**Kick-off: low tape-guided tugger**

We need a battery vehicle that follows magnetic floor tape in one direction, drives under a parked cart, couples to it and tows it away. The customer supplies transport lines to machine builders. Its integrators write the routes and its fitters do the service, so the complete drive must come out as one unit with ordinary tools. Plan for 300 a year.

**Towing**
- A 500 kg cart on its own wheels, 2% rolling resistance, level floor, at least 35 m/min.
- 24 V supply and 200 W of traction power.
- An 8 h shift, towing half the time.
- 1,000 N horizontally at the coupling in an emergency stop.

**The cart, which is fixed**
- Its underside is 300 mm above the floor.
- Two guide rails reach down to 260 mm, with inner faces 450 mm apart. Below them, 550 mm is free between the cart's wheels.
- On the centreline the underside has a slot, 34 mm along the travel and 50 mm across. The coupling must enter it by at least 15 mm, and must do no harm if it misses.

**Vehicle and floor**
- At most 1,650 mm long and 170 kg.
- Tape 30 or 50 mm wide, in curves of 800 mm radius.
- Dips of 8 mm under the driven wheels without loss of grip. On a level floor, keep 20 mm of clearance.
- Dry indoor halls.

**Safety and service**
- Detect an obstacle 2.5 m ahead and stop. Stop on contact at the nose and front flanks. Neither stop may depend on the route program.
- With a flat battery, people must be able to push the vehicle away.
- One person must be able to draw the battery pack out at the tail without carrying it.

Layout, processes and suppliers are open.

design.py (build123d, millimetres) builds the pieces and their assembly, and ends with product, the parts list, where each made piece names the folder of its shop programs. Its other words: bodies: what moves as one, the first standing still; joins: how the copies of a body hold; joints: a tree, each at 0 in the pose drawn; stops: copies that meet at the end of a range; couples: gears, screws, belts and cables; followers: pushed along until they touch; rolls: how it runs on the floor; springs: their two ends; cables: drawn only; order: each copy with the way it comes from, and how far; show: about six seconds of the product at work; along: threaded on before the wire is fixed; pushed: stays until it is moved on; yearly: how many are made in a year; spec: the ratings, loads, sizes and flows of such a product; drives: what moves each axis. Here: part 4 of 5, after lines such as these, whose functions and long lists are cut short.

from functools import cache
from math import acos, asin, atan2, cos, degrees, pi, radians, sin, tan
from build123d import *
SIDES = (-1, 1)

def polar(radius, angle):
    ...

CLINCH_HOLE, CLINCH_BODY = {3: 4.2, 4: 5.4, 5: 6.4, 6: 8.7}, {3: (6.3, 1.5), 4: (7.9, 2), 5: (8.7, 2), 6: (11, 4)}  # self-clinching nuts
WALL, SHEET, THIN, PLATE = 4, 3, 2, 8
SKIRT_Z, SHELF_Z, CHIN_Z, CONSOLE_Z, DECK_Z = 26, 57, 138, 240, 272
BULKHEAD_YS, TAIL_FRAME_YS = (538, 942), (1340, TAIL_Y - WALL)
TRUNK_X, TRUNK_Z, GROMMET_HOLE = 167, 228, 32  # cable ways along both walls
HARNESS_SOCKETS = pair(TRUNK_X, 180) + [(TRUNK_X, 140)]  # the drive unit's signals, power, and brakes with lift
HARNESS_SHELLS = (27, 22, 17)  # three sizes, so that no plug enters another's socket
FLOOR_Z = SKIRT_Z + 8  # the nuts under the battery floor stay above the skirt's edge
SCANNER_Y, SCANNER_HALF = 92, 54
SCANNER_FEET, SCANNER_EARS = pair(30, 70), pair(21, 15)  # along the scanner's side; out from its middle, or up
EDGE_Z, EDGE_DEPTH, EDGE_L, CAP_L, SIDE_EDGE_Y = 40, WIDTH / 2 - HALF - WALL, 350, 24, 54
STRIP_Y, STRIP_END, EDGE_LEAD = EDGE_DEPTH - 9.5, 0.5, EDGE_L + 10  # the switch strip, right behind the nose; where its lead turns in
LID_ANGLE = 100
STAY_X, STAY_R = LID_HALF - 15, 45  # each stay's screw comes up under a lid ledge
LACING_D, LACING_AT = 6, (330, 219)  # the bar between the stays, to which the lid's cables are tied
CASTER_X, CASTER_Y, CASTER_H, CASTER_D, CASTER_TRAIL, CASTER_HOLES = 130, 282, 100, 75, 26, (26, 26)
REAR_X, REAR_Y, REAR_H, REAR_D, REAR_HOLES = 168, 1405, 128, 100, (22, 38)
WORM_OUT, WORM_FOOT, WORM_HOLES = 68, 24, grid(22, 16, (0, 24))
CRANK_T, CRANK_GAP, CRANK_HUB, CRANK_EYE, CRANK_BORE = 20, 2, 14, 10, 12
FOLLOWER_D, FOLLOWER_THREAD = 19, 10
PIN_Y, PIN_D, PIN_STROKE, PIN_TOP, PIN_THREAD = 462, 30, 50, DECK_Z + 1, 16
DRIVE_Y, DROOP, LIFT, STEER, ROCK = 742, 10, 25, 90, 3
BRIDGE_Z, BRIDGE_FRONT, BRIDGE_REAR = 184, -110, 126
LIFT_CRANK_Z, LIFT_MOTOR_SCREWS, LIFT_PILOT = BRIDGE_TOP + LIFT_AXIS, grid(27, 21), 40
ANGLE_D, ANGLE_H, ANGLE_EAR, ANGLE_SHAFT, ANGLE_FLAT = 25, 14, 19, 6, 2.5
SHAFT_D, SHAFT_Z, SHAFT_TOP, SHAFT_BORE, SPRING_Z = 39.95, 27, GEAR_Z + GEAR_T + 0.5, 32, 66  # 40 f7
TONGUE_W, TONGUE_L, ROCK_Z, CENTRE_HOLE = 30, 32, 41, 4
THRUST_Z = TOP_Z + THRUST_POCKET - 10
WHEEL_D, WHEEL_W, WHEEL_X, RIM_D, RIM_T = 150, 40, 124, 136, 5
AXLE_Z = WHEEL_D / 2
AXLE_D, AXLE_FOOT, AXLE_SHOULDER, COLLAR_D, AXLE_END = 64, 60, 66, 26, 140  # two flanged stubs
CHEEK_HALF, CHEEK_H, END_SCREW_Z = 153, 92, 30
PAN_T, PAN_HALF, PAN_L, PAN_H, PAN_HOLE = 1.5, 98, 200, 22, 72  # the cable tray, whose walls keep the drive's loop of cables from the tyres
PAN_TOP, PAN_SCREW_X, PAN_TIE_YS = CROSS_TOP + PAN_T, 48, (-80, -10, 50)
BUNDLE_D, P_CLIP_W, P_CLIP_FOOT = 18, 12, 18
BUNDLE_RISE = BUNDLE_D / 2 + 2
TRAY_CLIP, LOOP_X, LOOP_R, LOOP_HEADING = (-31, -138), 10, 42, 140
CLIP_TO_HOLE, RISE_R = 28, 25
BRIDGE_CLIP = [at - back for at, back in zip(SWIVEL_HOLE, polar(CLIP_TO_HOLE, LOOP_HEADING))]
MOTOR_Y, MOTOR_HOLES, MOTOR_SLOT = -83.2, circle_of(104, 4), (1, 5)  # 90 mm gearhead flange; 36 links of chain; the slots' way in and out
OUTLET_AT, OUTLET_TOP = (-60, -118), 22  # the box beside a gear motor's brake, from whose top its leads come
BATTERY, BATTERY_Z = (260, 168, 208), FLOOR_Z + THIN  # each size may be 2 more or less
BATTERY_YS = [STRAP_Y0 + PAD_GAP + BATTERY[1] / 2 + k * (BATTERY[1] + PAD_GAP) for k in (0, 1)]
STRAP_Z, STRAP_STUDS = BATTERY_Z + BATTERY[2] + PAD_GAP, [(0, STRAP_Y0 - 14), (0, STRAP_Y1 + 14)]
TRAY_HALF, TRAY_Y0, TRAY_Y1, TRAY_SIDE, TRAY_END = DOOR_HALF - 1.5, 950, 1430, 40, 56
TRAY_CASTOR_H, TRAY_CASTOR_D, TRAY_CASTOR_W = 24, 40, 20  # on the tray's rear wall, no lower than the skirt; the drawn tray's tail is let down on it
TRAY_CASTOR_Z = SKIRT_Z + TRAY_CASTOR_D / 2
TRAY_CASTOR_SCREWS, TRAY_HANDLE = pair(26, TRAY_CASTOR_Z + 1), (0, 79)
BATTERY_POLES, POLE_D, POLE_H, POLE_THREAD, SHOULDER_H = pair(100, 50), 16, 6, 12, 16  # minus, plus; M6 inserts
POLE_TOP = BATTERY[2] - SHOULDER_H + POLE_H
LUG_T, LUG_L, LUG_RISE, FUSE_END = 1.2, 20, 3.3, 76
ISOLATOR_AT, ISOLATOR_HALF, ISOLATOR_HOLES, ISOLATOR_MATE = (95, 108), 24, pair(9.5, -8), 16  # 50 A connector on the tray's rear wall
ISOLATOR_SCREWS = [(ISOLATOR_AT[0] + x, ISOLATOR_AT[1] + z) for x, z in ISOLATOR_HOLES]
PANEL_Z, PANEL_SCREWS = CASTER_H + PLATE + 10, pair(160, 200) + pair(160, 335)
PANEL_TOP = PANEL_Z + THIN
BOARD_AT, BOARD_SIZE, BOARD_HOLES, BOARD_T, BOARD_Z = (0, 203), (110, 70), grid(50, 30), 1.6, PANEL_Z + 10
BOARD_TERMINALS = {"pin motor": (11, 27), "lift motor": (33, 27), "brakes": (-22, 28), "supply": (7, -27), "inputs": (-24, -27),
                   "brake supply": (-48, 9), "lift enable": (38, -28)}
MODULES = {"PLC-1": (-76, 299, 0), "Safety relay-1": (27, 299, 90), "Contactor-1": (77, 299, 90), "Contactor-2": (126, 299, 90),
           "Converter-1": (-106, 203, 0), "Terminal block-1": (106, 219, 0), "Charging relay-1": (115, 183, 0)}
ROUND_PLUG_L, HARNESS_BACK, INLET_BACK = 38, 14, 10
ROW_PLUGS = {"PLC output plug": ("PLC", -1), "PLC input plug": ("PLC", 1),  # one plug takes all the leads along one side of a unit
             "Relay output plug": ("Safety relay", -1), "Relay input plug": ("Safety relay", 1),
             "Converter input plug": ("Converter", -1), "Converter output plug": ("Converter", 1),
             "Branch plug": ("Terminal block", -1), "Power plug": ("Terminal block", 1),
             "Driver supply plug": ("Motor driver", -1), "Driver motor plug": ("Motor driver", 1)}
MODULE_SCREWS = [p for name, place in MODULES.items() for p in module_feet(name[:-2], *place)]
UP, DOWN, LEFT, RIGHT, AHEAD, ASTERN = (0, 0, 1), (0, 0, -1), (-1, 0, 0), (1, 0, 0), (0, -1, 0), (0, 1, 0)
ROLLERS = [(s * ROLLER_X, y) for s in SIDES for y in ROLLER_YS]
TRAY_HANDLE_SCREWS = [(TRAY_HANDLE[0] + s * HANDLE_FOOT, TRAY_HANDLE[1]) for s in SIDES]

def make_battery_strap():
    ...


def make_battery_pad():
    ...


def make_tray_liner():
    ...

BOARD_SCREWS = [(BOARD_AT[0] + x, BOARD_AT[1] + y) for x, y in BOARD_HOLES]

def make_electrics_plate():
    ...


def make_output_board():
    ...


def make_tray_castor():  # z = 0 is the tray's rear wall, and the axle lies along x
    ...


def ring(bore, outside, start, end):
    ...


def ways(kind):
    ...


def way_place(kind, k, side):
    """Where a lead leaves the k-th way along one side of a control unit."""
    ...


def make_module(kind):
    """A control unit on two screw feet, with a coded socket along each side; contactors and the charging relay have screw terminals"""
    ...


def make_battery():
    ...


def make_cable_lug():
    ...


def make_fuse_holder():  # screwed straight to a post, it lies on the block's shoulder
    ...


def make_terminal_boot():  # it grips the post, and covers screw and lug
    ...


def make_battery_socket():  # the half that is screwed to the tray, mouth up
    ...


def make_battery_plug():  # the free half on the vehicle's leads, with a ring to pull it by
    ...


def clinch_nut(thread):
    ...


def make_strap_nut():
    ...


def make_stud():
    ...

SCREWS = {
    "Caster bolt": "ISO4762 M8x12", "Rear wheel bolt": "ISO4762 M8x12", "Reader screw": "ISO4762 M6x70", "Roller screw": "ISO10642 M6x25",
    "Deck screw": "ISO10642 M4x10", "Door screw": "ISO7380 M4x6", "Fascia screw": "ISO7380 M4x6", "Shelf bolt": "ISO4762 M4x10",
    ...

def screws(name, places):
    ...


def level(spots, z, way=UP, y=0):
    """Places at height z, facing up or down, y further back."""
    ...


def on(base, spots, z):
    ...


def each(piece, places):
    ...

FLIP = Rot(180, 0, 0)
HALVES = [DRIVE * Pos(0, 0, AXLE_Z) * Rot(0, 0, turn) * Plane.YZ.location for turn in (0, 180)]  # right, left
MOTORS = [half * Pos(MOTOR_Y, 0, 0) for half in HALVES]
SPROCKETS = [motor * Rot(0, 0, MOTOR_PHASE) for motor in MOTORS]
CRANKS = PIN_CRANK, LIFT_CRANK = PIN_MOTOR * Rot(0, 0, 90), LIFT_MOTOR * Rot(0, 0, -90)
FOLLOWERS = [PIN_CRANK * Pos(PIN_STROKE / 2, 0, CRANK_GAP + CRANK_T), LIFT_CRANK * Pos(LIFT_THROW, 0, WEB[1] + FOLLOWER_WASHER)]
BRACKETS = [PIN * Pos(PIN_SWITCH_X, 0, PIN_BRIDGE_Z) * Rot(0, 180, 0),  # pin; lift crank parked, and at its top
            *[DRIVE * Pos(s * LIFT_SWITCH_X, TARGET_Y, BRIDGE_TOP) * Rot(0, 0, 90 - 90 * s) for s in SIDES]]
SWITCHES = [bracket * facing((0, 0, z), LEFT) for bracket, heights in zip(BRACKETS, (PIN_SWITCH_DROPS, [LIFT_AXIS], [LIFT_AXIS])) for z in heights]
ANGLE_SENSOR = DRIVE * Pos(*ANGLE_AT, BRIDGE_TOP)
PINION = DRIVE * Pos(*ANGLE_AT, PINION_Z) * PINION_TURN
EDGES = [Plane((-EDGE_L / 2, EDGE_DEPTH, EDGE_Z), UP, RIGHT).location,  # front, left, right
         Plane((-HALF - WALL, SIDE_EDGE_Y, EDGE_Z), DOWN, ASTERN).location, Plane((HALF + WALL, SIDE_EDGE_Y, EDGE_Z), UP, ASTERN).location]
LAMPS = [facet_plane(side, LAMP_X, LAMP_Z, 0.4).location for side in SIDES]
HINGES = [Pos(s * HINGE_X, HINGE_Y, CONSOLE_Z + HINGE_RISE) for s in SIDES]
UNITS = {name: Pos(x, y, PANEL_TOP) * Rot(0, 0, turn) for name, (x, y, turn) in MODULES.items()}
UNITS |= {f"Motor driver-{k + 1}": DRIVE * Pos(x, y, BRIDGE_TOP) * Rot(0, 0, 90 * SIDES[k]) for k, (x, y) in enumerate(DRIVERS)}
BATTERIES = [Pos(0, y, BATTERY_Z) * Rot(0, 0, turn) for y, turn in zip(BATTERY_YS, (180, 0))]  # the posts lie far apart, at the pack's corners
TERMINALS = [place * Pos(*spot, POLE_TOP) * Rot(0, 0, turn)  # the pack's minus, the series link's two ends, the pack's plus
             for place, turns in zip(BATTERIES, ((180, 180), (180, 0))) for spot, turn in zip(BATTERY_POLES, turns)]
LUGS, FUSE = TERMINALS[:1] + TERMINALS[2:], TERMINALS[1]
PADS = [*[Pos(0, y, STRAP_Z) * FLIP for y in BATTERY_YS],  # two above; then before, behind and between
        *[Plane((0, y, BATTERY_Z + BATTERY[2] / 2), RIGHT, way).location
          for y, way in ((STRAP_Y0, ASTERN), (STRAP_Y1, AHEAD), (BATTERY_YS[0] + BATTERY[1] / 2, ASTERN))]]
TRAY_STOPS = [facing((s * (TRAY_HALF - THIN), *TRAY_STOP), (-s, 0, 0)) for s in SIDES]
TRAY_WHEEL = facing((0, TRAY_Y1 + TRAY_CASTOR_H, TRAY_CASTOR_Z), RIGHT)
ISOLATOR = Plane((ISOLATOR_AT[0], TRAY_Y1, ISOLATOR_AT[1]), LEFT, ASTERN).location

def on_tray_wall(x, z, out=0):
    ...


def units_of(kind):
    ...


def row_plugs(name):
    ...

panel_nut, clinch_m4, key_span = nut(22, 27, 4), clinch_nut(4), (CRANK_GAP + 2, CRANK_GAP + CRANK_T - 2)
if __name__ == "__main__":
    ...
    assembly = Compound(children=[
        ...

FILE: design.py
        *each(clinch_m4, [on_tray_wall(x, z, -THIN) * FLIP for x, z in TRAY_HANDLE_SCREWS + TRAY_CASTOR_SCREWS]),  # Tray nut
        *each(clinch_nut(6), TRAY_STOPS),  # Tray stop nut
        *screws("Tray stop screw", [place * Pos(0, 0, CLINCH_BODY[6][1]) for place in TRAY_STOPS]),  # Tray stop screw
        on_tray_wall(0, TRAY_CASTOR_Z) * make_tray_castor(),  # Tray castor-1
        TRAY_WHEEL * ring(6.1, TRAY_CASTOR_D, -TRAY_CASTOR_W / 2, TRAY_CASTOR_W / 2),  # Tray wheel-1
        *screws("Tray castor screw", [on_tray_wall(x, z, 2.5) for x, z in TRAY_CASTOR_SCREWS]),  # Tray castor screw
        *each(make_battery(), BATTERIES),  # Battery
        Pos(0, 0, 0) * make_battery_strap(),  # Battery strap-1
        *each(make_battery_pad(), PADS),  # Battery pad
        *each(make_tray_liner(), [Pos(s * (TRAY_HALF - THIN), sum(BATTERY_YS) / 2, BATTERY_Z + 20) * Rot(0, -90 * s, 0) for s in SIDES]),  # Tray liner
        *each(make_stud(), level(STRAP_STUDS, FLOOR_Z)),  # Strap stud
        *each(make_strap_nut(), level(STRAP_STUDS, BATTERY_Z + THIN)),  # Strap nut
        FUSE * make_fuse_holder(),  # Fuse holder-1
        *each(make_cable_lug(), LUGS),  # Cable lug
        *screws("Terminal screw", [place * Pos(0, 0, LUG_T) for place in TERMINALS]),  # Terminal screw
        *each(make_terminal_boot(), TERMINALS),  # Terminal boot
        ISOLATOR * make_battery_socket(),  # Battery socket-1
        *each(clinch_nut(3), [on_tray_wall(x, z, -THIN) * FLIP for x, z in ISOLATOR_SCREWS]),  # Battery plug nut
        *screws("Battery plug screw", on(ISOLATOR, ISOLATOR_HOLES, 16)),  # Battery plug screw
        ISOLATOR * make_battery_plug(),  # Battery plug-1

        *each(ring(5.3, 10, 0, 10), level(PANEL_SCREWS, CASTER_H + PLATE)),  # Panel spacer
        Pos(0, 0, PANEL_Z) * make_electrics_plate(),  # Electrics plate-1
        *screws("Panel screw", level(PANEL_SCREWS, PANEL_TOP)),  # Panel screw
        UNITS["PLC-1"] * make_module("PLC"),  # PLC-1
        UNITS["Safety relay-1"] * make_module("Safety relay"),  # Safety relay-1
        *each(make_module("Contactor"), [UNITS["Contactor-1"], UNITS["Contactor-2"]]),  # Contactor
        UNITS["Converter-1"] * make_module("Converter"),  # Converter-1
        UNITS["Terminal block-1"] * make_module("Terminal block"),  # Terminal block-1
        UNITS["Charging relay-1"] * make_module("Charging relay"),  # Charging relay-1
        *screws("Module screw", level(MODULE_SCREWS, PANEL_TOP + 3)),  # Module screw
        *each(clinch_m4, level(MODULE_SCREWS, PANEL_Z, DOWN)),  # Module nut
        *row_plugs("PLC output plug"),  # PLC output plug
        *row_plugs("PLC input plug"),  # PLC input plug
        *row_plugs("Relay output plug"),  # Relay output plug
        *row_plugs("Relay input plug"),  # Relay input plug
        *row_plugs("Converter input plug"),  # Converter input plug
        *row_plugs("Converter output plug"),  # Converter output plug
        *row_plugs("Branch plug"),  # Branch plug
        *row_plugs("Power plug"),  # Power plug
        *row_plugs("Driver supply plug"),  # Driver supply plug
        *row_plugs("Driver motor plug"),  # Driver motor plug
        *each(ring(3, 4.2, 0, BOARD_Z - PANEL_Z), level(BOARD_SCREWS, PANEL_Z)),  # Board post
        Pos(*BOARD_AT, BOARD_Z) * make_output_board(),  # Output board-1
        *screws("Board screw", level(BOARD_SCREWS, BOARD_Z + BOARD_T)),  # Board screw
    ])

# ---------------------------------------------------------------- product


def copies(name, last, first=1):
    return [f"{name}-{k}" for k in range(first, last + 1)]


def made(material, finish, *names):
    return {name: {"folder": name.lower().replace(" ", "_"), "material": material, "finish": finish} for name in names}


def thread(d, pitch, start, end, male=False):
    return {"male": male, "d": d, "pitch": pitch, "from": list(start), "to": list(end)}


def bought(name, finish, grams, *threads, **more):
    return {"bought": name, "finish": finish, "grams": grams, **({"threads": list(threads)} if threads else {}), **more}


WHITE, GREY, BLACK = "#f4f2ec paint", "#8a8d94 paint", "black plastic"
M22 = thread(22, 1, (0, 0, 0), (0, 0, -14), male=True)
WORM_THREADS = [thread(6, 1, (u, -WORM_FOOT, -v), (u, 14 - WORM_FOOT, -v)) for u, v in WORM_HOLES]
GEARMOTOR = "brushless gear motor 24 V 100 W 3000 rpm, 30:1, 90 mm flange, Hall sensors and spring brake"
PIN_GEARMOTOR = "self-locking worm gear motor 24 V 20 W, 20 rpm, 3 Nm"
LIFT_GEARMOTOR = "self-locking two-stage worm gear motor 24 V 60 W, 8 rpm, 25 Nm, face flange, hexagon for hand winding"
LIFT_BEARING, TRAY_CASTOR = "sealed double-row ball bearing 3005, 25 x 47 x 16", "wall-mounted fixed castor 40 x 20, nylon, 50 kg"
ANGLE_UNIT = "absolute five-turn magnetic angle sensor 24 V, 0 to 10 V, 6 mm shaft"
CHARGING_PLUG = "coaxial charging plug 24 V 15 A with pilot contact"
CASTER, REAR_CASTOR = "swivel castor 75 x 30, polyurethane, 100 kg", "fixed castor 100 x 30, polyurethane, 150 kg"
SCANNER_UNIT, BUTTON, HINGE = "infrared obstacle scanner 24 V 6 W, 3 m, two stop outputs", "lit push button 22 mm, 24 V", "torque hinge 40 mm, 3.5 Nm"
STOP, MAIN_SWITCH, SCREEN = "emergency stop button 22 mm, 40 mm head, 2 NC", "selector switch 22 mm, 24 V 10 A", "touchscreen 4.3 inch 24 V 5 W"
CONNECTORS = list(zip(("Signal", "Harness", "Brake"), HARNESS_SHELLS, ("26 poles, 5 A", "2 poles, 30 A", "6 poles, 10 A")))

PIECES = {
    **made("mild steel S235", WHITE, "Side plate", "Front wall", "Chin", "Nose top", "Lid ledge", "Caster plate", "Bulkhead", "Rear frame",
           "Tail frame", "Battery floor", "Wheel pad",
           "Deck ledge", "Bridge ledge", "Tail ledge", "Deck", "Shelf", "Bumper frame", "Lid frame", "Lid stay", "Lacing bar"),
    **made("steel DC01", WHITE, "Lid", "Battery door", "Scanner bracket", "Tray guide", "Arch plate"),
    **made("steel DC01", GREY, "Fascia"),
    **made("steel DC01", "zinc steel", "Battery tray", "Battery strap", "Chain guard", "Chain guard end", "Pin switch bracket",
           "Lift switch bracket", "Cable tray", "Tray corner", "Angle gear"),
    **made("brass C360", "brass", "Angle pinion"),
    **made("mild steel S235", "zinc steel", "Pin block", "Pin bridge", "Pin foot", "Drive bridge", "Top plate", "Drive cheek", "Cross plate"),
    **made("galvanised steel DX51D", "zinc steel", "Electrics plate"),
    **made("wear steel 450 HB", "blackened steel", "Lift disc"),
    **made("free-cutting steel 11SMnPb30", "zinc steel", "Roller post", "Roller cap", "Pin flange", "Top post", "Spring seat"),
    **made("steel C45", "blackened steel", "Pin crank", "Lift crank", "Swivel sleeve", "Wheel hub", "Wheel sprocket", "Motor sprocket"),
    **made("steel C45", "steel", "Swivel shaft", "Rock pin"),
    **made("alloy steel 42CrMo4", "blackened steel", "Axle"),
    **made("hardened shaft steel", "chrome", "Tow pin", "Guide rod"),
    **made("spring steel", "blackened steel", "Pin spring", "Preload spring"),
    **made("aluminium 5052-H32", WHITE, "Guard plate"),
    **made("aluminium 5052-H32", "aluminium", "End plate"),
    **made("aluminium 6061-T6", "aluminium", "Handle", "Spacer", "Lift housing"),
    **made("aluminium 6063-T6", "aluminium", "Edge rail"),
    **made("PA6", "#efece0 plastic", "Guide roller"),
    **made("PA12", BLACK, "Plug clip"),
    **made("rubber EPDM", "black rubber", "Edge profile"),
    **made("rubber NBR", "black rubber", "Stop sleeve"),
    **made("TPU", "#b5451f rubber", "Tyre"),
    **made("foam", "black foam", "Lid gasket", "Battery pad", "Tray liner"),
    **made("FR4", "green", "Output board"),
    **{name: {"bought": size} for name, size in SCREWS.items()},
    **{name: {"bought": SCREWS[name], "finish": "blackened steel"} for name in ("Scanner foot screw", "Scanner ear screw", "Flange screw")},
    "Roller inner ring": {"bought": "BEARING 6000"}, "Roller outer ring": {"bought": "BEARING 6000"},
    "Wheel inner ring": {"bought": "BEARING 6004"}, "Wheel outer ring": {"bought": "BEARING 6004"}, "Rock clip": {"bought": "DIN6799 9"},
    "Guard post": {"bought": "STANDOFF M4x12"}, "Board post": {"bought": "STANDOFF M3x10"}, "Strap stud": {"bought": "STUD M5x12"},
    **{name: {"bought": "CLINCH M4"} for name in ("Lid frame nut", "End plate nut", "Tray nut", "Module nut", "Cable tray nut")},
    "Shelf nut": {"bought": "CLINCH M5"}, "Floor nut": {"bought": "CLINCH M6"}, "Tray stop nut": {"bought": "CLINCH M6"},
    "Battery plug nut": {"bought": "CLINCH M3"}, "Strap nut": {"bought": "ISO7040 M5"},
    "Switch nut": {"bought": "ISO4035 M8x1"}, "Gland": {"bought": "GLAND M12", "finish": BLACK}, "Gland nut": {"bought": "ISO4035 M12x1.5"},
    "Lead bush": bought("slit push-in cable grommet 12 x 4", "black rubber", 0.6, material="rubber"),
    "Blanking plug": bought("blanking grommet 20 x 4", "black rubber", 1.5, material="rubber"),
    "Panel spacer": bought("spacer tube 5.3 x 10 x 10", "zinc steel", 4),
    **{name: bought("panel nut M22 x 1", "zinc steel", 8, thread(22, 1, (0, 0, 0), (0, 0, 4))) for name in ("Panel nut", "Socket nut")},
    **{name: bought(f"panel nut M{d} x 1", "zinc steel", 8, thread(d, 1, (0, 0, 0), (0, 0, 4)))
       for name, d in zip(("Signal nut", "Brake nut"), HARNESS_SHELLS[::2])},
    **{f"{name} socket": bought(f"keyed circular panel socket M{d}, {poles}", "chrome", d + 3, thread(d, 1, (0, 0, 0), (0, 0, -HARNESS_BACK), male=True),
                                thread(d, 1, (0, 0, 13), (0, 0, 3), male=True)) for name, d, poles in CONNECTORS},
    **{f"{name} plug": bought(f"keyed circular cable plug M{d} with screw ring, {poles}", BLACK, d + 13, thread(d, 1, (0, 0, 5), (0, 0, 13)))
       for name, d, poles in CONNECTORS},
    "Scanner socket": bought("A-coded panel socket M12, 8 poles", "chrome", 12, thread(12, 1.5, (0, 0, 0), (0, 0, -INLET_BACK), male=True),
                             thread(12, 1, (0, 0, 13), (0, 0, 3), male=True)),
    "Scanner plug": bought("A-coded cable plug M12 with screw ring, 8 poles", BLACK, 12, thread(12, 1, (0, 0, 5), (0, 0, 13))),
    **{name: bought(f"polarised friction-lock crimp plug, {ways(kind)} ways, 32 A, coding {k}", "#3f9b4f plastic", 1.2 * ways(kind), material="PA6")
       for k, (name, (kind, side)) in enumerate(ROW_PLUGS.items(), 1)},
    "Crank key": bought("parallel key DIN 6885 A 4 x 4 x 16", "steel", 2),
    "Motor key": bought("parallel key DIN 6885 A 5 x 5 x 18", "steel", 3),
    "Lift key": bought("parallel key DIN 6885 A 5 x 5 x 25", "steel", 4.5),
    "Lift circlip": bought("circlip DIN 471 25 x 1.2", "blackened steel", 2, material="spring steel", flexible=True),
    "Lift inner ring": bought(LIFT_BEARING, "steel", 40), "Lift outer ring": bought(LIFT_BEARING, "steel", 65),
    "Follower washer": bought("hardened spacer ring 8.1 x 14 x 4", "blackened steel", 3),
    "Wheel circlip": bought("circlip DIN 471 20 x 1.2", "blackened steel", 1.5, material="spring steel", flexible=True),
    "Grommet": bought("cable grommet 32 x 4", "black rubber", 3, material="rubber"),
    "Swivel grommet": bought("cable grommet 32 x 8", "black rubber", 4, material="rubber"),
    "Tray grommet": bought("open grommet 72 x 1.5", "black rubber", 5, material="rubber"),
    "Wiper": bought("rod wiper 30 x 40 x 4", "black rubber", 3, material="rubber NBR"),
    "Pin bushing": bought("flanged self-lubricating bronze linear bearing 30 x 45 x 64, LMF30 size", "bronze", 670),
    "Swivel bush": bought("PTFE-lined wrapped bush ISO 3547 40 x 44 x 20", "bronze", 39),
    "Swivel wiper": bought("rod wiper 40 x 48 x 4", "black rubber", 3, material="rubber NBR"),
    "Cable clip": bought("rubber-lined P-clip DIN 3016 18 x 12", "zinc steel", 8),
    "Thrust race": bought("thrust ball bearing 51104", "steel", 27), "Thrust washer": bought("thrust ball bearing 51104", "steel", 13),
    "Follower stud": bought("cam follower KR19", "steel", 15, thread(8, 1.25, (0, 0, FOLLOWER_THREAD - CRANK_T), (0, 0, -CRANK_T), male=True)),
    "Follower roller": bought("cam follower KR19", "steel", 14),
    "Chain": bought("roller chain 06B-1, 36 links", "blackened steel", 140, material="steel"),
    "Gearmotor": bought(GEARMOTOR, "#3b4046 paint", 2840, *[thread(8, 1.25, (*spot, 0), (*spot, -15)) for spot in MOTOR_HOLES]),
    "Gearmotor shaft": bought(GEARMOTOR, "steel", 60),
    "Pin motor": bought(PIN_GEARMOTOR, "#9aa0a6 paint", 850, *WORM_THREADS), "Pin motor shaft": bought(PIN_GEARMOTOR, "steel", 35),
    "Lift motor": bought(LIFT_GEARMOTOR, "#9aa0a6 paint", 2300, *[thread(6, 1, (*spot, 0), (*spot, -13)) for spot in LIFT_MOTOR_SCREWS]),
    "Lift motor shaft": bought(LIFT_GEARMOTOR, "steel", 70),
    "Tray castor": bought(TRAY_CASTOR, "zinc steel", 50), "Tray wheel": bought(TRAY_CASTOR, "white plastic", 15),
    "Caster top": bought(CASTER, "zinc steel", 200), "Caster fork": bought(CASTER, "zinc steel", 170),
    "Caster wheel": bought(CASTER, "#b5451f plastic", 160),
    "Rear fork": bought(REAR_CASTOR, "zinc steel", 280), "Rear wheel": bought(REAR_CASTOR, "#b5451f plastic", 280),
    "Hinge base": bought(HINGE, "chrome", 18), "Hinge flap": bought(HINGE, "chrome", 14),
    "Switch strip": bought("safety edge switch strip 14 x 349, four-wire through type", "yellow rubber", 25, material="rubber"),
    "Edge cap": bought("safety edge end cap 28 x 44", BLACK, 15, material="rubber EPDM"),
    "Scanner": bought(SCANNER_UNIT, BLACK, 440,
                      *[thread(4, 0.7, (s * SCANNER_HALF, y, z), (s * (SCANNER_HALF - 9), y, z)) for s in SIDES for y, z in SCANNER_EARS]),
    "Scanner base": bought(SCANNER_UNIT, "#d9a521 plastic", 55), "Scanner display": bought(SCANNER_UNIT, "#5cf07a plastic", 0.4),
    "Charging plug": bought(CHARGING_PLUG, BLACK, 50), "Plug contact": bought(CHARGING_PLUG, "chrome", 8),
    "Lamp": bought("amber LED signal lamp 54 mm, 24 V 2 W", "#ffc400 plastic", 35, M22),
    "Sounder": bought("panel music sounder 45 mm, 24 V 3 W", BLACK, 35, M22),
    "Button": bought(BUTTON, "#ecebe6 plastic", 30, M22), "Start cap": bought(BUTTON, "#3f8fe6 plastic", 2),
    "Button cap": bought(BUTTON, "white plastic", 2),
    "Emergency stop": bought(STOP, "#4a4038 plastic", 45, M22), "Stop head": bought(STOP, "#c8281a plastic", 12),
    "Main switch": bought(MAIN_SWITCH, BLACK, 55, M22), "Main switch knob": bought(MAIN_SWITCH, BLACK, 8),
    "Screen": bought(SCREEN, "#6c686c plastic", 220), "Screen glass": bought(SCREEN, "#e6dde4 plastic", 30),
    "Screen clamp": bought("panel clip for touchscreen", "zinc steel", 6),
    "Port": bought("snap-in USB programming port", "#ecebe6 plastic", 15, material="ABS"),
    "Port socket": bought("snap-in USB programming port", BLACK, 3),
    "Proximity switch": bought("inductive proximity switch M8 x 1, 24 V PNP", "chrome", 20, thread(8, 1, (0, 0, 0), (0, 0, -38), male=True)),
    "Angle sensor": bought(ANGLE_UNIT, BLACK, 35), "Angle sensor shaft": bought(ANGLE_UNIT, "steel", 5),
    "Guide sensor": bought("magnetic tape guide sensor, 16 points, 24 V 1 W", "#24508c plastic", 190),
    "Landmark sensor": bought("magnetic landmark sensor, 24 V 1 W", "#24508c plastic", 150),
    "Tag reader": bought("RFID floor tag reader, 24 V 2 W", "#24508c plastic", 200),
    "Battery": bought("sealed lead-acid battery 12 V 70 Ah", "#30343a plastic", 20500,
                      *[thread(6, 1, (*spot, POLE_TOP), (*spot, POLE_TOP - POLE_THREAD)) for spot in BATTERY_POLES]),
    "Fuse holder": bought("battery-post fuse holder with cover and 30 A 32 V fuse, breaking 5 kA", BLACK, 45),
    "Cable lug": bought("crimp ring lug M6, 4 to 6 mm2", "steel", 3, material="copper"),
    "Terminal boot": bought("insulating battery terminal boot for a 16 mm post", "black rubber", 6, material="rubber"),
    "Battery socket": bought("two-pole battery connector 50 A, screw-down half", "#c0281e plastic", 40),
    "Battery plug": bought("two-pole battery connector 50 A, free half with pull ring", "#c0281e plastic", 50),
    "PLC": bought("PLC 24 V 12 W, 24 inputs, 16 transistor outputs, 2 analogue inputs, 2 analogue outputs, RS-485", "#d8d8d2 plastic", 550),
    "Safety relay": bought("safety relay 24 V 4 W: two-channel inputs for stop button and scanner, 8k2 edge input with its resistor, "
                           "inhibit input, monitored reset, contactor feedback, two 6 A outputs", "#e6c119 plastic", 260),
    "Contactor": bought("DC contactor 24 V 32 A, two poles and two mirror contacts, coil 3 W", "#585c62 plastic", 230),
    "Charging relay": bought("power relay 24 V 25 A, two poles, one NC and one NO auxiliary contact, coil 2 W with diode", "#585c62 plastic", 90),
    "Converter": bought("DC/DC converter 22-36 V to 24 V 60 W, with low-voltage cut-out", "aluminium", 200),
    "Terminal block": bought("distribution terminal block 60 A with branch fuses", "#585c62 plastic", 90),
    "Motor driver": bought("brushless motor driver 24 V 10 A, 15 A peak", "#2a2d31 paint", 220),
}


def point(place, x=0, y=0, z=0):
    return list((place * Pos(x, y, z)).position)


def hinge(name, base, at, axis, **more):
    return {"name": name, "type": "hinge", "on": base, "moves": name, "at": list(at), "axis": list(axis), **more}


def put(way, travel, *names):
    return {"put": [copy for name in names for copy in ([name] if isinstance(name, str) else name)], "from": list(way), "travel": travel}


def first(*names):
    return {"put": list(names)}


def group(name, *steps):
    return {"group": name, "steps": list(steps)}


def way_of(place, x=0, y=0, z=1):
    return [b - a for a, b in zip(point(place), point(place, x, y, z))]


HANDS = ("right", "left")
BODIES = {
    "frame": ["Side plate-1"],
    "lid": ["Lid-1", "Lid frame-1", "Lacing bar-1", "Handle-1", "Guard plate-1", "Start cap-1", "Emergency stop-1", "Stop head-1",
            "Main switch-1", "Main switch knob-1", "Screen-1", "Screen glass-1", "Port-1", "Port socket-1",
            *copies("Lid stay", 2), *copies("Stay screw", 2), *copies("Lid frame nut", 2), *copies("Lid screw", 6), *copies("Hinge flap", 2),
            *copies("Hinge flap screw", 4), *copies("Handle screw", 2), *copies("Guard post", 6), *copies("Guard screw", 6),
            *copies("Button", 5), *copies("Button cap", 4), *copies("Panel nut", 9, 3), *copies("Screen clamp", 2)],
    "tow pin": ["Tow pin-1", "Pin block-1", "Pin screw-1"],
    "swivel": ["Swivel shaft-1", "Lift disc-1", "Angle gear-1", *copies("Disc screw", 4)],
    "angle pinion": ["Angle sensor shaft-1", "Angle pinion-1", "Pinion set screw-1"],
    "spring seat": ["Spring seat-1", "Thrust race-1"],
    "rock": ["Rock pin-1", "Guide sensor-1", "Landmark sensor-1", "Cable tray-1", "Cable tray nut-1", "Cable clip-1", "Cable clip screw-1",
             "Tray grommet-1", *copies("Cross plate", 2), *copies("Axle", 2),
             *copies("Rock clip", 2), *copies("Drive cheek", 2), *copies("Cheek screw", 8), *copies("Gearmotor", 2), *copies("Motor screw", 8),
             *copies("Chain", 2), *copies("Wheel inner ring", 4), *copies("Wheel circlip", 2), *copies("Chain guard", 2),
             *copies("Chain guard end", 2), *copies("Chain guard screw", 8), *copies("End plate", 2), *copies("End plate screw", 8),
             *copies("End plate nut", 4), *copies("Sensor screw", 4), *copies("Cable tray screw", 4)],
    "pin crank": ["Pin motor shaft-1", "Pin crank-1", "Crank key-1", "Crank set screw-1", "Follower stud-1"],
    "lift crank": ["Lift motor shaft-1", "Lift crank-1", "Lift key-1", "Lift inner ring-1", "Lift circlip-1", "Follower washer-1", "Follower stud-2",
                   "Target screw-1"],
    "tray wheel": ["Tray wheel-1"],
}
JOINTS = [
    hinge("lid", "frame", point(HINGES[0]), LEFT, range=[0, LID_ANGLE], holds_by=["Hinge base-1", "Hinge flap-1"]),
    {"name": "tow pin", "type": "slide", "on": "frame", "moves": "tow pin", "at": [0, PIN_Y, DECK_Z], "axis": list(UP), "range": [0, PIN_STROKE]},
    {"name": "swivel", "type": "turn-slide", "on": "frame", "moves": "swivel", "at": [0, DRIVE_Y, BRIDGE_Z], "axis": list(UP),
     "range": {"slide": [-DROOP, THRUST_Z - SHAFT_TOP], "turn": [-STEER, STEER]}},
    hinge("angle pinion", "frame", point(ANGLE_SENSOR, z=ANGLE_H), UP),
    hinge("spring seat", "frame", (0, DRIVE_Y, THRUST_Z), UP),
    # The axle rocks whenever the floor is uneven; on a level floor it is free only once the drive is raised
    hinge("rock", "swivel", (0, DRIVE_Y, ROCK_Z), ASTERN, range=[-ROCK, ROCK], holds_by="load", after={"lift crank": 180}),
    hinge("tray wheel", "frame", point(TRAY_WHEEL), RIGHT),
]
for k, (name, axis) in enumerate((("pin", RIGHT), ("lift", ASTERN)), 1):
    BODIES[f"{name} follower"] = [f"Follower roller-{k}"]
    JOINTS += [hinge(f"{name} crank", "frame", point(CRANKS[k - 1], z=10), axis),
               hinge(f"{name} follower", f"{name} crank", point(FOLLOWERS[k - 1], z=6), axis)]
for k, hand in enumerate(HANDS, 1):
    BODIES[f"{hand} wheel"] = [f"Wheel hub-{k}", f"Tyre-{k}", f"Wheel sprocket-{k}", *copies("Hub screw", 4 * k, 4 * k - 3),
                               *copies("Wheel outer ring", 2 * k, 2 * k - 1)]
    BODIES[f"{hand} motor"] = [f"Gearmotor shaft-{k}", f"Motor key-{k}", f"Motor sprocket-{k}", f"Sprocket set screw-{k}"]
    JOINTS += [hinge(f"{hand} wheel", "rock", point(HALVES[k - 1], z=WHEEL_X), RIGHT),
               hinge(f"{hand} motor", "rock", point(MOTORS[k - 1], z=AXLE_SHOULDER), RIGHT)]
for k, (hand, s) in enumerate(zip(HANDS[::-1], SIDES), 1):
    BODIES |= {f"{hand} caster": [f"Caster fork-{k}"], f"{hand} caster wheel": [f"Caster wheel-{k}"], f"{hand} rear wheel": [f"Rear wheel-{k}"]}
    JOINTS += [hinge(f"{hand} caster", "frame", (s * CASTER_X, CASTER_Y, CASTER_H - 16), UP),
               hinge(f"{hand} caster wheel", f"{hand} caster", (s * CASTER_X, CASTER_Y + CASTER_TRAIL, CASTER_D / 2), RIGHT),
               hinge(f"{hand} rear wheel", "frame", (s * REAR_X, REAR_Y, REAR_D / 2), RIGHT)]
for k, spot in enumerate(ROLLERS, 1):
    BODIES[f"roller {k}"] = [f"Guide roller-{k}", f"Roller outer ring-{k}"]
    JOINTS.append(hinge(f"roller {k}", "frame", (*spot, DECK_Z + 5), UP))

CROSS_MEMBERS = ["Caster plate-1", "Bulkhead-1", "Bulkhead-2", "Rear frame-1", "Tail frame-1", "Battery floor-1", "Front wall-1", "Chin-1",
                 "Nose top-1"]
JOINS = [
    *[[member, f"Side plate-{k}", "weld"] for member in CROSS_MEMBERS for k in (1, 2)],
    *[[f"{ledge}-{k}", f"Side plate-{k}", "weld"] for ledge in ("Deck ledge", "Bridge ledge", "Lid ledge", "Wheel pad") for k in (1, 2)],
    *[[f"Wheel pad-{k}", frame, "weld"] for k in (1, 2) for frame in ("Rear frame-1", "Tail frame-1")],
    ["Tail ledge-1", "Tail frame-1", "weld"], ["Battery floor-1", "Bulkhead-2", "weld"], ["Chin-1", "Front wall-1", "weld"],
    ["Bumper frame-1", "Shelf-1", "weld"], ["Battery floor-1", "Tail frame-1", "weld"],
    *[[guide, "Battery floor-1", "weld"] for guide in copies("Tray guide", 2)],
    *[[corner, "Battery tray-1", "weld"] for corner in copies("Tray corner", 2)],
    *[[f"Blanking plug-{k}", f"Side plate-{k}", "snap"] for k in (1, 2)],
    *[[f"{name}-{n}", unit, "press"] for name, (kind, side) in ROW_PLUGS.items() for n, unit in enumerate(units_of(kind), 1)],
    *[[f"Terminal boot-{k}", f"Battery-{(k + 1) // 2}", "press"] for k in range(1, 5)], ["Tray grommet-1", "Cable tray-1", "snap"],
    *[[f"Lid stay-{k}", other, "weld"] for k in (1, 2) for other in ("Lid frame-1", "Lacing bar-1")],
    *[[f"Grommet-{k}", CROSS_MEMBERS[(k + 1) // 2], "snap"] for k in range(1, 7)], ["Swivel grommet-1", "Drive bridge-1", "snap"],
    *[[f"Lid gasket-{k}", f"Lid ledge-{k}", "glue"] for k in (1, 2)],
    *[[foam, "Battery strap-1", "glue"] for foam in copies("Battery pad", 4)], ["Battery pad-5", "Battery-1", "glue"],
    *[[foam, "Battery tray-1", "glue"] for foam in copies("Tray liner", 2)], ["Port-1", "Lid-1", "snap"],
    *[[f"Edge cap-{k}", f"Edge profile-{(k + 1) // 2}", "glue"] for k in range(1, 7)],
    *[[post, "Lid-1", "press"] for post in copies("Guard post", 6)],
    *[[post, "Electrics plate-1", "press"] for post in copies("Board post", 4)],
    *[[insert, "Battery tray-1", "press"] for insert in copies("Strap stud", 2) + copies("Tray nut", 4)],
    *[[insert, f"{sheet}-1", "press"] for name, count, sheet in (("Floor nut", 2, "Battery floor"), ("Shelf nut", 4, "Shelf"),
                                                                 ("Lid frame nut", 2, "Lid frame"), ("Module nut", len(MODULE_SCREWS), "Electrics plate"),
                                                                 ("Tray stop nut", 2, "Battery tray"), ("Battery plug nut", 2, "Battery tray"),
                                                                 ("Cable tray nut", 1, "Cable tray"))
      for insert in copies(name, count)],
    *[[f"End plate nut-{k}", f"End plate-{(k + 1) // 2}", "press"] for k in range(1, 5)],
    *[[f"Roller outer ring-{k}", f"Guide roller-{k}", "press"] for k in range(1, 9)],
    *[[f"Wheel outer ring-{k}", f"Wheel sprocket-{(k + 1) // 2}", "press"] for k in range(1, 5)],
    *[[f"Tyre-{k}", f"Wheel hub-{k}", "overmould"] for k in (1, 2)],
    *[[clamp, "Screen-1", "clamp"] for clamp in copies("Screen clamp", 2)],
    *[[f"Lead bush-{k}", wall, "press"] for k, wall in enumerate(("Bumper frame-1", "Side plate-1", "Side plate-2"), 1)],
    *[[insert, "Swivel sleeve-1", "press"] for insert in ("Swivel bush-1", "Swivel bush-2", "Swivel wiper-1")],
    ["Wiper-1", "Pin flange-1", "press"], ["Lift outer ring-1", "Lift housing-1", "press"],
    ["Charging plug-1", "Plug clip-1", "snap"], ["Battery plug-1", "Battery socket-1", "press"],  # held only by the grip of its contacts
]


def lead_plugs(*units):
    return [f"{name}-{n}" for name, (kind, side) in ROW_PLUGS.items() for n, unit in enumerate(units_of(kind), 1) if unit in units]


def switch_unit(name, bracket, place, *numbers):
    ahead, behind = way_of(place, -1, 0, 0), way_of(place, 1, 0, 0)
    return group(name, first(bracket), put(behind, 40, [f"Proximity switch-{n}" for n in numbers]),
                 put(ahead, 30, [f"Switch nut-{n}" for n in numbers]), put(behind, 30, [f"Switch nut-{n + len(SWITCHES)}" for n in numbers]))


def drive_side(k):
    out, hand, four = way_of(HALVES[k - 1]), HANDS[k - 1], (4 * k, 4 * k - 3)
    inward, end = [-v for v in out], way_of(HALVES[k - 1], -1, 0, 0)
    return [
        group(f"{hand} cheek", first(f"Drive cheek-{k}"), put(inward, 50, f"Gearmotor-{k}", f"Gearmotor shaft-{k}"),
              put(out, 30, copies("Motor screw", *four)),
              put(way_of(SPROCKETS[k - 1], 1, 0, 0), 8, f"Motor key-{k}"), put(out, 40, f"Motor sprocket-{k}"),
              put(way_of(SPROCKETS[k - 1], 0, 1, 0), 10, f"Sprocket set screw-{k}")),
        put(out, 20, f"Axle-{k}"), put(out, 220, f"@{hand} cheek"), put(out, 70, copies("Cheek screw", *four)), put(out, 30, f"Chain guard end-{k}"),
        put(out, 30, copies("Chain guard screw", 4 * k - 2, 4 * k - 3)),
        group(f"{hand} spool", first(f"Wheel sprocket-{k}"),
              *[put(out, 40, f"Wheel outer ring-{n}", f"Wheel inner ring-{n}") for n in (2 * k - 1, 2 * k)]),
        put(out, 60, f"@{hand} spool"), put(out, 15, f"Wheel circlip-{k}"),
        {"put": [f"Chain-{k}"], "in_place": "wound"},  # closed by its connecting link; the motor's screws are free for tensioning while the wheel is off
        put(end, 200, f"Chain guard-{k}"), put(out, 30, copies("Chain guard screw", 4 * k, 4 * k - 1)),
        group(f"{hand} drive wheel", first(f"Wheel hub-{k}"), put(out, 50, f"Tyre-{k}")),
        put(out, 50, f"@{hand} drive wheel"), put(out, 20, copies("Hub screw", *four)),
    ]


def safety_edge(k):
    out, along = way_of(EDGES[k - 1], 0, 1, 0), way_of(EDGES[k - 1])
    back = [-v for v in along]
    return [put([-v for v in out], 15, f"Lead bush-{k}"), put(out, 30, f"Edge rail-{k}"), put(out, 30, copies("Rail screw", 3 * k, 3 * k - 2)),
            group(f"edge {k}", first(f"Edge profile-{k}"), put(back, EDGE_L, f"Switch strip-{k}")), put(along, EDGE_L + 10, f"@edge {k}"),
            put(back, 20, f"Edge cap-{2 * k - 1}"), put(along, 20, f"Edge cap-{2 * k}")]


def panel_device(way, nut_number, *names):
    return [put(way, 70, *names), put([-v for v in way], 60, f"Panel nut-{nut_number}")]


ORDER = [
    first("Side plate-1"),
    *[put(RIGHT, 40, name) for name in ("Deck ledge-1", "Bridge ledge-1", "Lid ledge-1", *CROSS_MEMBERS[:4], "Wheel pad-1", "Tail frame-1",
                                        *CROSS_MEMBERS[6:], "Tail ledge-1")],
    group("floor", first("Battery floor-1"), put(DOWN, 10, copies("Floor nut", 2)), put(UP, 20, copies("Tray guide", 2))),
    put(DOWN, 40, "@floor"), put(RIGHT, 80, "Wheel pad-2"),
    group("right side", first("Side plate-2"), put(LEFT, 30, "Deck ledge-2", "Bridge ledge-2", "Lid ledge-2")), put(RIGHT, 60, "@right side"),
    put(AHEAD, 15, copies("Grommet", 6)), put(LEFT, 15, "Blanking plug-1"), put(RIGHT, 15, "Blanking plug-2"),
    put(ASTERN, 25, "Signal socket-1", "Harness socket-1", "Brake socket-1"), put(AHEAD, 20, "Signal nut-1", "Socket nut-1", "Brake nut-1"),
    *[put(DOWN, 110, f"Caster top-{k}", f"Caster fork-{k}", f"Caster wheel-{k}") for k in (1, 2)], put(DOWN, 110, copies("Caster bolt", 8)),
    *[put(DOWN, 130, f"Rear fork-{k}", f"Rear wheel-{k}") for k in (1, 2)], put(DOWN, 130, copies("Rear wheel bolt", 8)),
    put(DOWN, 80, copies("Spacer", 4)), put(DOWN, 50, "Tag reader-1"), put(DOWN, 90, copies("Reader screw", 4)),
    put(AHEAD, 70, copies("Sounder", 2)), put(ASTERN, 22, copies("Panel nut", 11, 10)),
    put(AHEAD, 30, "Scanner socket-1", "Gland-1"), put(ASTERN, 15, copies("Gland nut", 2)),

    group("drive unit", first("Drive bridge-1"),
          group("sleeve", first("Swivel sleeve-1"), put(DOWN, 30, "Swivel bush-1"), put(UP, 30, "Swivel bush-2"), put(DOWN, 15, "Swivel wiper-1")),
          put(DOWN, 40, "@sleeve"), put(DOWN, 100, copies("Sleeve screw", 4)), put(UP, 20, "Swivel grommet-1"),
          put(DOWN, 20, "Cable clip-2"), put(DOWN, 20, "Bridge clip screw-1"),
          group("angle sensor", first("Angle sensor-1", "Angle sensor shaft-1"), put(UP, 20, "Angle pinion-1"),
                put(way_of(PINION, 1, 0, 0), 10, "Pinion set screw-1")),
          put(UP, 20, "@angle sensor"), put(UP, 70, copies("Angle sensor screw", 2)),
          group("lift drive", first("Lift housing-1"), put(AHEAD, 25, "Lift outer ring-1", "Lift inner ring-1"),
                group("lift arm", first("Lift crank-1"), put(AHEAD, 10, "Follower washer-1"), put(AHEAD, 30, "Follower stud-2", "Follower roller-2"),
                      put(LEFT, 15, "Target screw-1")),
                put(AHEAD, 30, "@lift arm"), put(ASTERN, 15, "Lift circlip-1"),
                group("lift motor", first("Lift motor-1", "Lift motor shaft-1"), put(way_of(LIFT_CRANK, 0, 1, 0), 10, "Lift key-1")),
                put(ASTERN, 50, "@lift motor"), put(AHEAD, 45, copies("Lift motor screw", 4))),
          put(UP, 40, "@lift drive"), put(DOWN, 30, copies("Housing screw", 2)),
          put(UP, 200, "Swivel shaft-1"), put(UP, 40, "Lift disc-1"), put(UP, 40, "Angle gear-1"), put(UP, 30, copies("Disc screw", 4)),
          put(UP, 20, copies("Top post", 4)), put(DOWN, 30, copies("Post screw", 4)), put(UP, 80, copies("Stop sleeve", 2)),

          *[step for k in (1, 2) for step in (switch_unit(f"lift switch {k}", f"Lift switch bracket-{k}", BRACKETS[k], k + 2),
                                              put(UP, 70, f"@lift switch {k}"))],
          put(UP, 80, copies("Bracket screw", 6, 3)), put(UP, 20, copies("Motor driver", 2)), put(UP, 40, copies("Driver screw", 4)),
          group("cradle", first("Cable tray-1"), put(DOWN, 10, "Cable tray nut-1"), put(UP, 10, "Tray grommet-1"),
                put(DOWN, 20, copies("Cross plate", 2)),
                put(UP, 20, copies("Cable tray screw", 4)), put(UP, 20, "Cable clip-1"), put(UP, 20, "Cable clip screw-1")),
          put(DOWN, 130, "@cradle"), put(AHEAD, 70, "Rock pin-1"), put(DOWN, 25, copies("Rock clip", 2)),
          *drive_side(1), *drive_side(2),
          *[step for k, (way, sensor) in enumerate(((AHEAD, "Guide sensor-1"), (ASTERN, "Landmark sensor-1")), 1) for step in (
              group(f"end {k}", first(f"End plate-{k}"), put([-v for v in way], 10, copies("End plate nut", 2 * k, 2 * k - 1))),
              put(way, 20, f"@end {k}"), put(way, 20, copies("End plate screw", 4 * k, 4 * k - 3)), put(way, 20, sensor),
              put(way, 30, copies("Sensor screw", 2 * k, 2 * k - 1)))],
          put(UP, 200, "Preload spring-1"), put(UP, 30, "Spring seat-1"), put(UP, 15, "Thrust race-1", "Thrust washer-1"),
          put(UP, 20, "Top plate-1"), put(UP, 70, copies("Top plate screw", 4)),  # turned in by turns, they draw the spring down its 42 mm
          put(UP, 20, lead_plugs("Motor driver-1", "Motor driver-2"))),
    put(DOWN, 270, "@drive unit"), put(DOWN, 180, copies("Bridge bolt", 6)), put(ASTERN, 15, "Signal plug-1", "Harness plug-1", "Brake plug-1"),
    put(LEFT, 30, "Arch plate-1"), put(LEFT, 20, copies("Arch screw", 4)), put(RIGHT, 30, "Arch plate-2"), put(RIGHT, 20, copies("Arch screw", 8, 5)),

    group("pin unit", first("Pin bridge-1"), put(UP, 70, "Pin bushing-1"), group("flange", first("Pin flange-1"), put(DOWN, 15, "Wiper-1")),
          put(UP, 15, "@flange"), put(UP, 30, copies("Flange screw", 4)),
          put(DOWN, 20, copies("Guide rod", 2)), put(UP, 30, copies("Rod screw", 2)), put(DOWN, 20, copies("Spacer", 8, 5)),
          group("pin drive", first("Pin motor-1", "Pin motor shaft-1"), put(way_of(PIN_CRANK, 0, 1, 0), 10, "Crank key-1"), put(LEFT, 30, "Pin crank-1"),
                put(way_of(PIN_CRANK, -1, 0, 0), 15, "Crank set screw-1"), put(LEFT, 30, "Follower stud-1", "Follower roller-1")),
          put(DOWN, 40, "@pin drive"), put(UP, 70, copies("Pin motor screw", 4)),
          group("pin", first("Pin block-1"), put(UP, 20, "Tow pin-1"), put(DOWN, 30, "Pin screw-1")), put(DOWN, 220, "@pin"),
          put(DOWN, 90, copies("Pin spring", 2)), put(DOWN, 20, "Pin foot-1"), put(DOWN, 20, copies("Foot screw", 2)),
          switch_unit("pin switches", "Pin switch bracket-1", BRACKETS[0], 1, 2), put(LEFT, 30, "@pin switches"),
          put(DOWN, 130, copies("Bracket screw", 2))),
    put(DOWN, 280, "@pin unit"), put(DOWN, 240, copies("Pin bridge bolt", 4)),

    group("fascia", first("Fascia-1"), *panel_device(way_of(LAMPS[0]), 1, "Lamp-1"), *panel_device(way_of(LAMPS[1]), 2, "Lamp-2")),
    put(AHEAD, 120, "@fascia"),
    put(RIGHT, 20, copies("Fascia screw", 2)), put(LEFT, 20, copies("Fascia screw", 4, 3)),
    put(UP, 150, copies("Panel spacer", 4)),
    group("electrics", first("Electrics plate-1"), put(DOWN, 15, copies("Board post", 4), copies("Module nut", len(MODULE_SCREWS))),
          put(UP, 20, "Output board-1"), put(UP, 15, copies("Board screw", 4)),
          put(UP, 90, list(MODULES)), put(UP, 90, copies("Module screw", len(MODULE_SCREWS)))),
    put(UP, 160, "@electrics"), put(UP, 150, copies("Panel screw", 4)), put(UP, 20, lead_plugs(*MODULES)),

    *safety_edge(2), *safety_edge(3),
    group("shelf", first("Shelf-1"), put(DOWN, 20, "Bumper frame-1"), put(DOWN, 10, copies("Shelf nut", 4)),
          group("scanner", first("Scanner-1", "Scanner base-1", "Scanner display-1"), put(LEFT, 20, "Scanner bracket-1"),
                put(RIGHT, 20, "Scanner bracket-2"),
                put(LEFT, 30, copies("Scanner ear screw", 2)), put(RIGHT, 30, copies("Scanner ear screw", 4, 3))),
          put(UP, 20, "@scanner"), put(UP, 30, copies("Scanner foot screw", 4)), put(UP, 20, "Plug clip-1"), put(DOWN, 40, copies("Clip screw", 2)),
          *safety_edge(1)),
    put(AHEAD, 170, "@shelf"), put(RIGHT, 20, copies("Shelf bolt", 3)), put(LEFT, 20, copies("Shelf bolt", 6, 4)),
    {"put": ["Charging plug-1", "Plug contact-1"], "path": [[0, 0, 18], [0, -80, 0]]}, put(AHEAD, 100, "Scanner plug-1"),

    put(UP, 30, copies("Lid gasket", 2)),
    group("console", first("Lid-1"), put(DOWN, 20, copies("Guard post", 6)),
          group("lid frame", first("Lid frame-1"), put(DOWN, 10, copies("Lid frame nut", 2)), put(DOWN, 15, copies("Lid stay", 2)),
                put(RIGHT, 2 * STAY_X + 20, "Lacing bar-1")),
          put(DOWN, 15, "@lid frame"), put(UP, 15, copies("Lid screw", 6)), put(UP, 15, "Handle-1"), put(UP, 40, copies("Handle screw", 2)),
          *panel_device(UP, 3, "Button-1", "Start cap-1"),
          *[step for k in range(2, 6) for step in panel_device(UP, k + 2, f"Button-{k}", f"Button cap-{k - 1}")],
          *panel_device(UP, 8, "Emergency stop-1", "Stop head-1"), *panel_device(UP, 9, "Main switch-1", "Main switch knob-1"),
          put(UP, 50, "Screen-1", "Screen glass-1"), put(RIGHT, 10, "Screen clamp-1"), put(LEFT, 10, "Screen clamp-2"),
          put(UP, 40, "Port-1", "Port socket-1"),
          put(UP, 40, "Guard plate-1"), put(UP, 15, copies("Guard screw", 6))),
    {"put": ["@console"], "path": [[0, 0, 16], [0, -40, 0], [0, 0, 80]]}, put(RIGHT, 25, "Stay screw-1"), put(LEFT, 25, "Stay screw-2"),
    *[put(UP, 40, f"Hinge base-{k}", f"Hinge flap-{k}") for k in (1, 2)], put(UP, 40, copies("Hinge base screw", 4), copies("Hinge flap screw", 4)),

    group("battery pack", first("Battery tray-1"), put(UP, 40, copies("Tray corner", 2)), put(DOWN, 15, copies("Strap stud", 2)),
          put(AHEAD, 10, copies("Tray nut", 4), copies("Battery plug nut", 2)),
          put(RIGHT, 10, "Tray stop nut-1", "Tray liner-1"), put(LEFT, 10, "Tray stop nut-2", "Tray liner-2"),
          put(ASTERN, 15, "Tray castor-1", "Tray wheel-1"), put(ASTERN, 15, "Handle-2", "Battery socket-1"),
          put(ASTERN, 40, copies("Tray handle screw", 2), copies("Tray castor screw", 2), copies("Battery plug screw", 2)),
          put(UP, 60, "Battery-1"), put(ASTERN, 20, "Battery pad-5"), put(UP, 210, "Battery-2"),
          group("strap", first("Battery strap-1"), put(DOWN, 20, copies("Battery pad", 2)), put(ASTERN, 20, "Battery pad-3"),
                put(AHEAD, 20, "Battery pad-4")),
          put(UP, 220, "@strap"), put(UP, 20, copies("Strap nut", 2)),
          put(UP, 20, "Fuse holder-1", copies("Cable lug", 3)), put(UP, 20, copies("Terminal screw", 4)), put(UP, 25, copies("Terminal boot", 4))),
    put(ASTERN, 560, "@battery pack"), put(RIGHT, 25, "Tray stop screw-1"), put(LEFT, 25, "Tray stop screw-2"), put(UP, 250, copies("Tray screw", 2)),
    put(UP, 30, "Battery plug-1"), put(ASTERN, 15, "Battery door-1"), put(ASTERN, 15, copies("Door screw", 4)),

    put(UP, 20, "Deck-1"), put(UP, 20, "Deck screw-1"), put(UP, 15, copies("Roller post", 8)),
    *[step for k in range(1, 9) for step in (group(f"guide roller {k}", first(f"Guide roller-{k}"),
                                                   put(DOWN, 15, f"Roller outer ring-{k}", f"Roller inner ring-{k}")),
                                             put(UP, 20, f"@guide roller {k}"))],
    put(UP, 15, copies("Roller cap", 8)), put(UP, 30, copies("Roller screw", 8)),
]

# Supply rails
#   Battery, 24 V, two 12 V 70 Ah in series, 4 mm2. The 30 A fuse sits on a post, in the series link, so that it guards both end posts and all leads.
#     Then the battery plug, which is the isolator, and the terminal block with its branch fuses, where plus and minus share one polarised plug.
#   Charging, 15 A fuse, a 6 mm lead with two thin-wall cores of 1.5 mm2 and a pilot: plus through both poles of the charging relay in series (0.7 W
#     in its contacts), minus straight from the terminal block. The charger's socket ties the plug's pilot to minus and so pulls the relay in, from
#     the battery by a 1 A fuse: the charger sees the battery's voltage, and the parked plug's plus is dead.
#   Traction, 30 A peak, 4 mm2: plus through the first poles of both contactors in series, minus straight from the terminal block, both to the
#     harness socket and on to the two motor drivers (6 A rated, 12 A peak each), nothing else.
#   Brakes, 2 A fuse, 0.75 mm2, through the second poles of both contactors in series: the board's brake channels. Nothing else can feed this rail.
#   Pin and lift, 6 A fuse, 1.5 mm2, through the safety relay's second output: the board's motor channels, each with its own time-lag fuse.
#   Logic, 5 A fuse, main switch, converter, 24 V 2.5 A: PLC, safety relay and contactor coils, screen, scanner, sensors, lamps, sounders.
#   The converter cuts out at 22 V, before the battery is harmed. A shift that tows for half its time draws 130 W on average: 1040 of 1680 Wh.
# Loads and inputs
#   Each gear motor: its driver, by one cable with three phases and the Hall sensors; both drivers take their speed from the PLC by RS-485.
#   Each brake (0.3 A), pin motor (1.2 A) and lift motor (3.3 A): one MOSFET channel of the output board, switched by a PLC output.
#   Emergency stop, the scanner's two stop outputs, the three safety edges in one chain that ends in one 8k2, and the charging relay's NC contact:
#     the safety relay's inputs. Each of them drops both contactors, whatever the PLC does: drivers and brake coils lose their supplies apart, and the
#     brakes close. The front middle button resets it. Each contactor's first mirror contact goes back to it in the coil's cable.
#     The PLC can drop the contactors too, by the safety relay, and does so when the vehicle is parked.
#   Only the emergency stop drops the second output too: against an obstacle the pin can still be lowered and the drive raised.
#   The brakes have no release: to be moved by hand, the vehicle lifts its drive, by motor or by the winding hexagon.
#   The lift motor's plus passes a relay on the board. Its coil is fed by a PLC output after 2 s of standstill, through the second mirror contact of
#     each contactor and the front right button, which must be held. The PLC reads the relay's contact, and won't travel while it is closed.
#   Three buttons, four proximity switches, the scanner's warning fields, the charging relay's NO contact, both floor sensors, tag reader, screen and
#     port: PLC inputs and serial lines. The angle sensor (980 degrees from lock to lock): an analogue input.
#   The lift's two switches see its crank, parked and at the top; the PLC travels only while it is parked.
#   The pin's crank runs on for a set time after its proximity switch trips, to dead centre.
#   Two lamps and two sounders: PLC outputs.
#   No plug fits another's place: the drive unit's three differ in shell, the control units' in their coding ribs, the board's in their family.
#   Sheathed cables hold all the cores of their unit, and are drawn as one line


def run(d, points, body="frame"):
    """A fixed stretch of cable through corners that are rounded to four diameters."""
    points = [Vector(*p) for p in points]
    legs = [b - a for a, b in zip(points, points[1:])]
    share = [leg.length / (1 + (0 < k < len(legs) - 1)) - 0.3 for k, leg in enumerate(legs)]
    through = [(points[0], legs[0])]
    for k, (before, after) in enumerate(zip(legs, legs[1:])):
        setback = min(max(4 * d * tan(radians(before.get_angle(after) / 2)), 2 * d), share[k], share[k + 1])
        through += [(points[k + 1] - before.normalized() * setback, before), (points[k + 1] + after.normalized() * setback, after)]
    return [[body, [round(v, 2) for v in at], [round(v, 4) for v in way.normalized()]] for at, way in through + [(points[-1], legs[-1])]]


def cable(d, colour, *points, moving=None):
    """With moving = (body, points), it starts on that body and hangs in a free loop before it reaches the frame."""
    return {"d": d, "finish": f"{colour} rubber", "through": (run(d, moving[1], moving[0]) if moving else []) + run(d, points)}


def twin(*points):
    return [cable(2, colour, *[(x + s * 1.1, y, z + s * 1.1) for x, y, z in points]) for s, colour in zip(SIDES, ("red", "black"))]


def pole(unit, k, side):
    return point(UNITS[unit] * way_place(unit[:-2], k, side))


def down_to(end, z):
    return [(end[0], end[1], z), end]


def up_from(start, z):
    return down_to(start, z)[::-1]


def jumper(d, colour, start, end, z):
    return cable(d, colour, *up_from(start, z), *down_to(end, z))


def lane(side, across, up, start, end):
    return [(side * TRUNK_X + across, y, TRUNK_Z + up) for y in (start, end)]


def board_terminal(name):
    return BOARD_AT[0] + BOARD_TERMINALS[name][0], BOARD_AT[1] + BOARD_TERMINALS[name][1], BOARD_Z + BOARD_T


def to_plc(k, z=203):
    end = pole("PLC-1", k, 1)
    return [(end[0], 385, z), *down_to(end, z)]


def to_board(name, x):
    end = board_terminal(name)
    return [(x, 385, 196), (x, 250, 190), (end[0], end[1], 172), end]


def from_edge(edge, inward, *points):
    return cable(4, "black", point(edge, 0, STRIP_Y, EDGE_L - STRIP_END), point(edge, 0, STRIP_Y, EDGE_LEAD), point(edge, 0, -inward, EDGE_LEAD),
                 *points)


def from_lid(d, end, *points):
    """Over the lacing bar, then in a loop under the hinge; the cable ties are left off"""
    x = points[-1][0]
    return cable(d, "grey", (x, 378, 204), (x, 360, 204), *down_to(end, 204), moving=("lid", [*points, (x, 340, LACED_Z)]))


def to_harness(n, across=0, up=0):
    """Down from the bridge into the back of a harness plug."""
    x, z = HARNESS_SOCKETS[n]
    y = BULKHEAD_YS[0] + WALL + ROUND_PLUG_L
    return [(x + across, y + 30, z + up), (x + across, y, z + up)]


def from_harness(n, across=0, up=0):
    x, z = HARNESS_SOCKETS[n]
    return [(x + across, y, z + up) for y in (BULKHEAD_YS[0] + WALL - HARNESS_BACK, 490)]


def in_bundle(out, up):
    """The way over the swivel of a lead that lies so far out and up in the sleeve: 240 mm from clip to clip, then up through the bridge."""
    low, high, way = PAN_TOP + BUNDLE_RISE, BRIDGE_Z - BUNDLE_RISE, Vector(polar(1, LOOP_HEADING))
    centre, clip = Vector(LOOP_X, TRAY_CLIP[1] + LOOP_R), Vector(*BRIDGE_CLIP)
    bend = clip + way * (P_CLIP_W / 2 + 1)
    stations = [*[("rock", Vector(TRAY_CLIP[0] + s * P_CLIP_W / 2, TRAY_CLIP[1]), low, 0, 0) for s in SIDES],
                *[(body, centre + Vector(polar(LOOP_R, heading - 90)), low + rise, heading, slope)
                  for body, rise, heading, slope in (("rock", 1, 0, 3), ("rock", 8, 90, 8), ("frame", 18, 172, 11))],
                ("frame", clip - way * (P_CLIP_W / 2), high, LOOP_HEADING, 0), ("frame", bend, high, LOOP_HEADING, 0),
                ("frame", bend + way * RISE_R, high + RISE_R, LOOP_HEADING, 90)]
    through = []
    for body, spot, z, heading, slope in stations:
        along, side = Vector(*polar(cos(radians(slope)), heading), sin(radians(slope))), Vector(polar(1, heading - 90))
        at = spot + Vector(0, DRIVE_Y, z) + side * out + side.cross(along) * up
        through.append([body, [round(v, 2) for v in at], [round(v, 4) for v in along]])
    return through


def over_swivel(d, colour, out, up, laid, top, *points):
    """From its unit by the corners laid to the tray's clip, over the swivel, up to the height top, and on by points."""
    crossing, (x, y) = in_bundle(out, up), laid[-1][:2]
    entry, leaving = crossing[0][1], crossing[-1][1]
    laid = run(d, [*laid, (x, *entry[1:]), entry], "rock")
    return {"d": d, "finish": f"{colour} rubber", "through": laid[:-1] + crossing + run(d, [leaving, (*leaving[:2], top), *points])[1:]}


def from_rear(d, start, top, lane):
    """A lead from the back of the drive lies flat along the tray's left wall, outside all that hangs from the bridge; the ties are left off"""
    z, x = PAN_TOP + d / 2, lane - PAN_HALF
    return [start, (*start[:2], top), (-30, DRIVE_Y + 104 - lane, z + 1), (x, DRIVE_Y + 88 - lane, z), (x, DRIVE_Y - PAN_L / 2 + 10, z)]


LEAD_OUT = 5.4  # the four thin leads lie this far to each side of the two motor cables
OUTLETS = [[point(motor, TRAY_CLIP[1] - MOTOR_Y + inward, OUTLET_TOP, AXLE_SHOULDER + OUTLET_AT[1] + along) for inward, along in ((0, -8), (LEAD_OUT, -2))]
           for motor in MOTORS]  # motor, brake
SENSOR_REACH, SENSOR_TOP = CHEEK_HALF + SHEET + 8.5, AXLE_Z + 22
LUG_ENDS, LINK_Z = [point(lug, 0, LUG_L, LUG_RISE) for lug in LUGS], BATTERY_Z + POLE_TOP + LUG_RISE
LACED_Z = LACING_AT[1] + LACING_D / 2 + 2
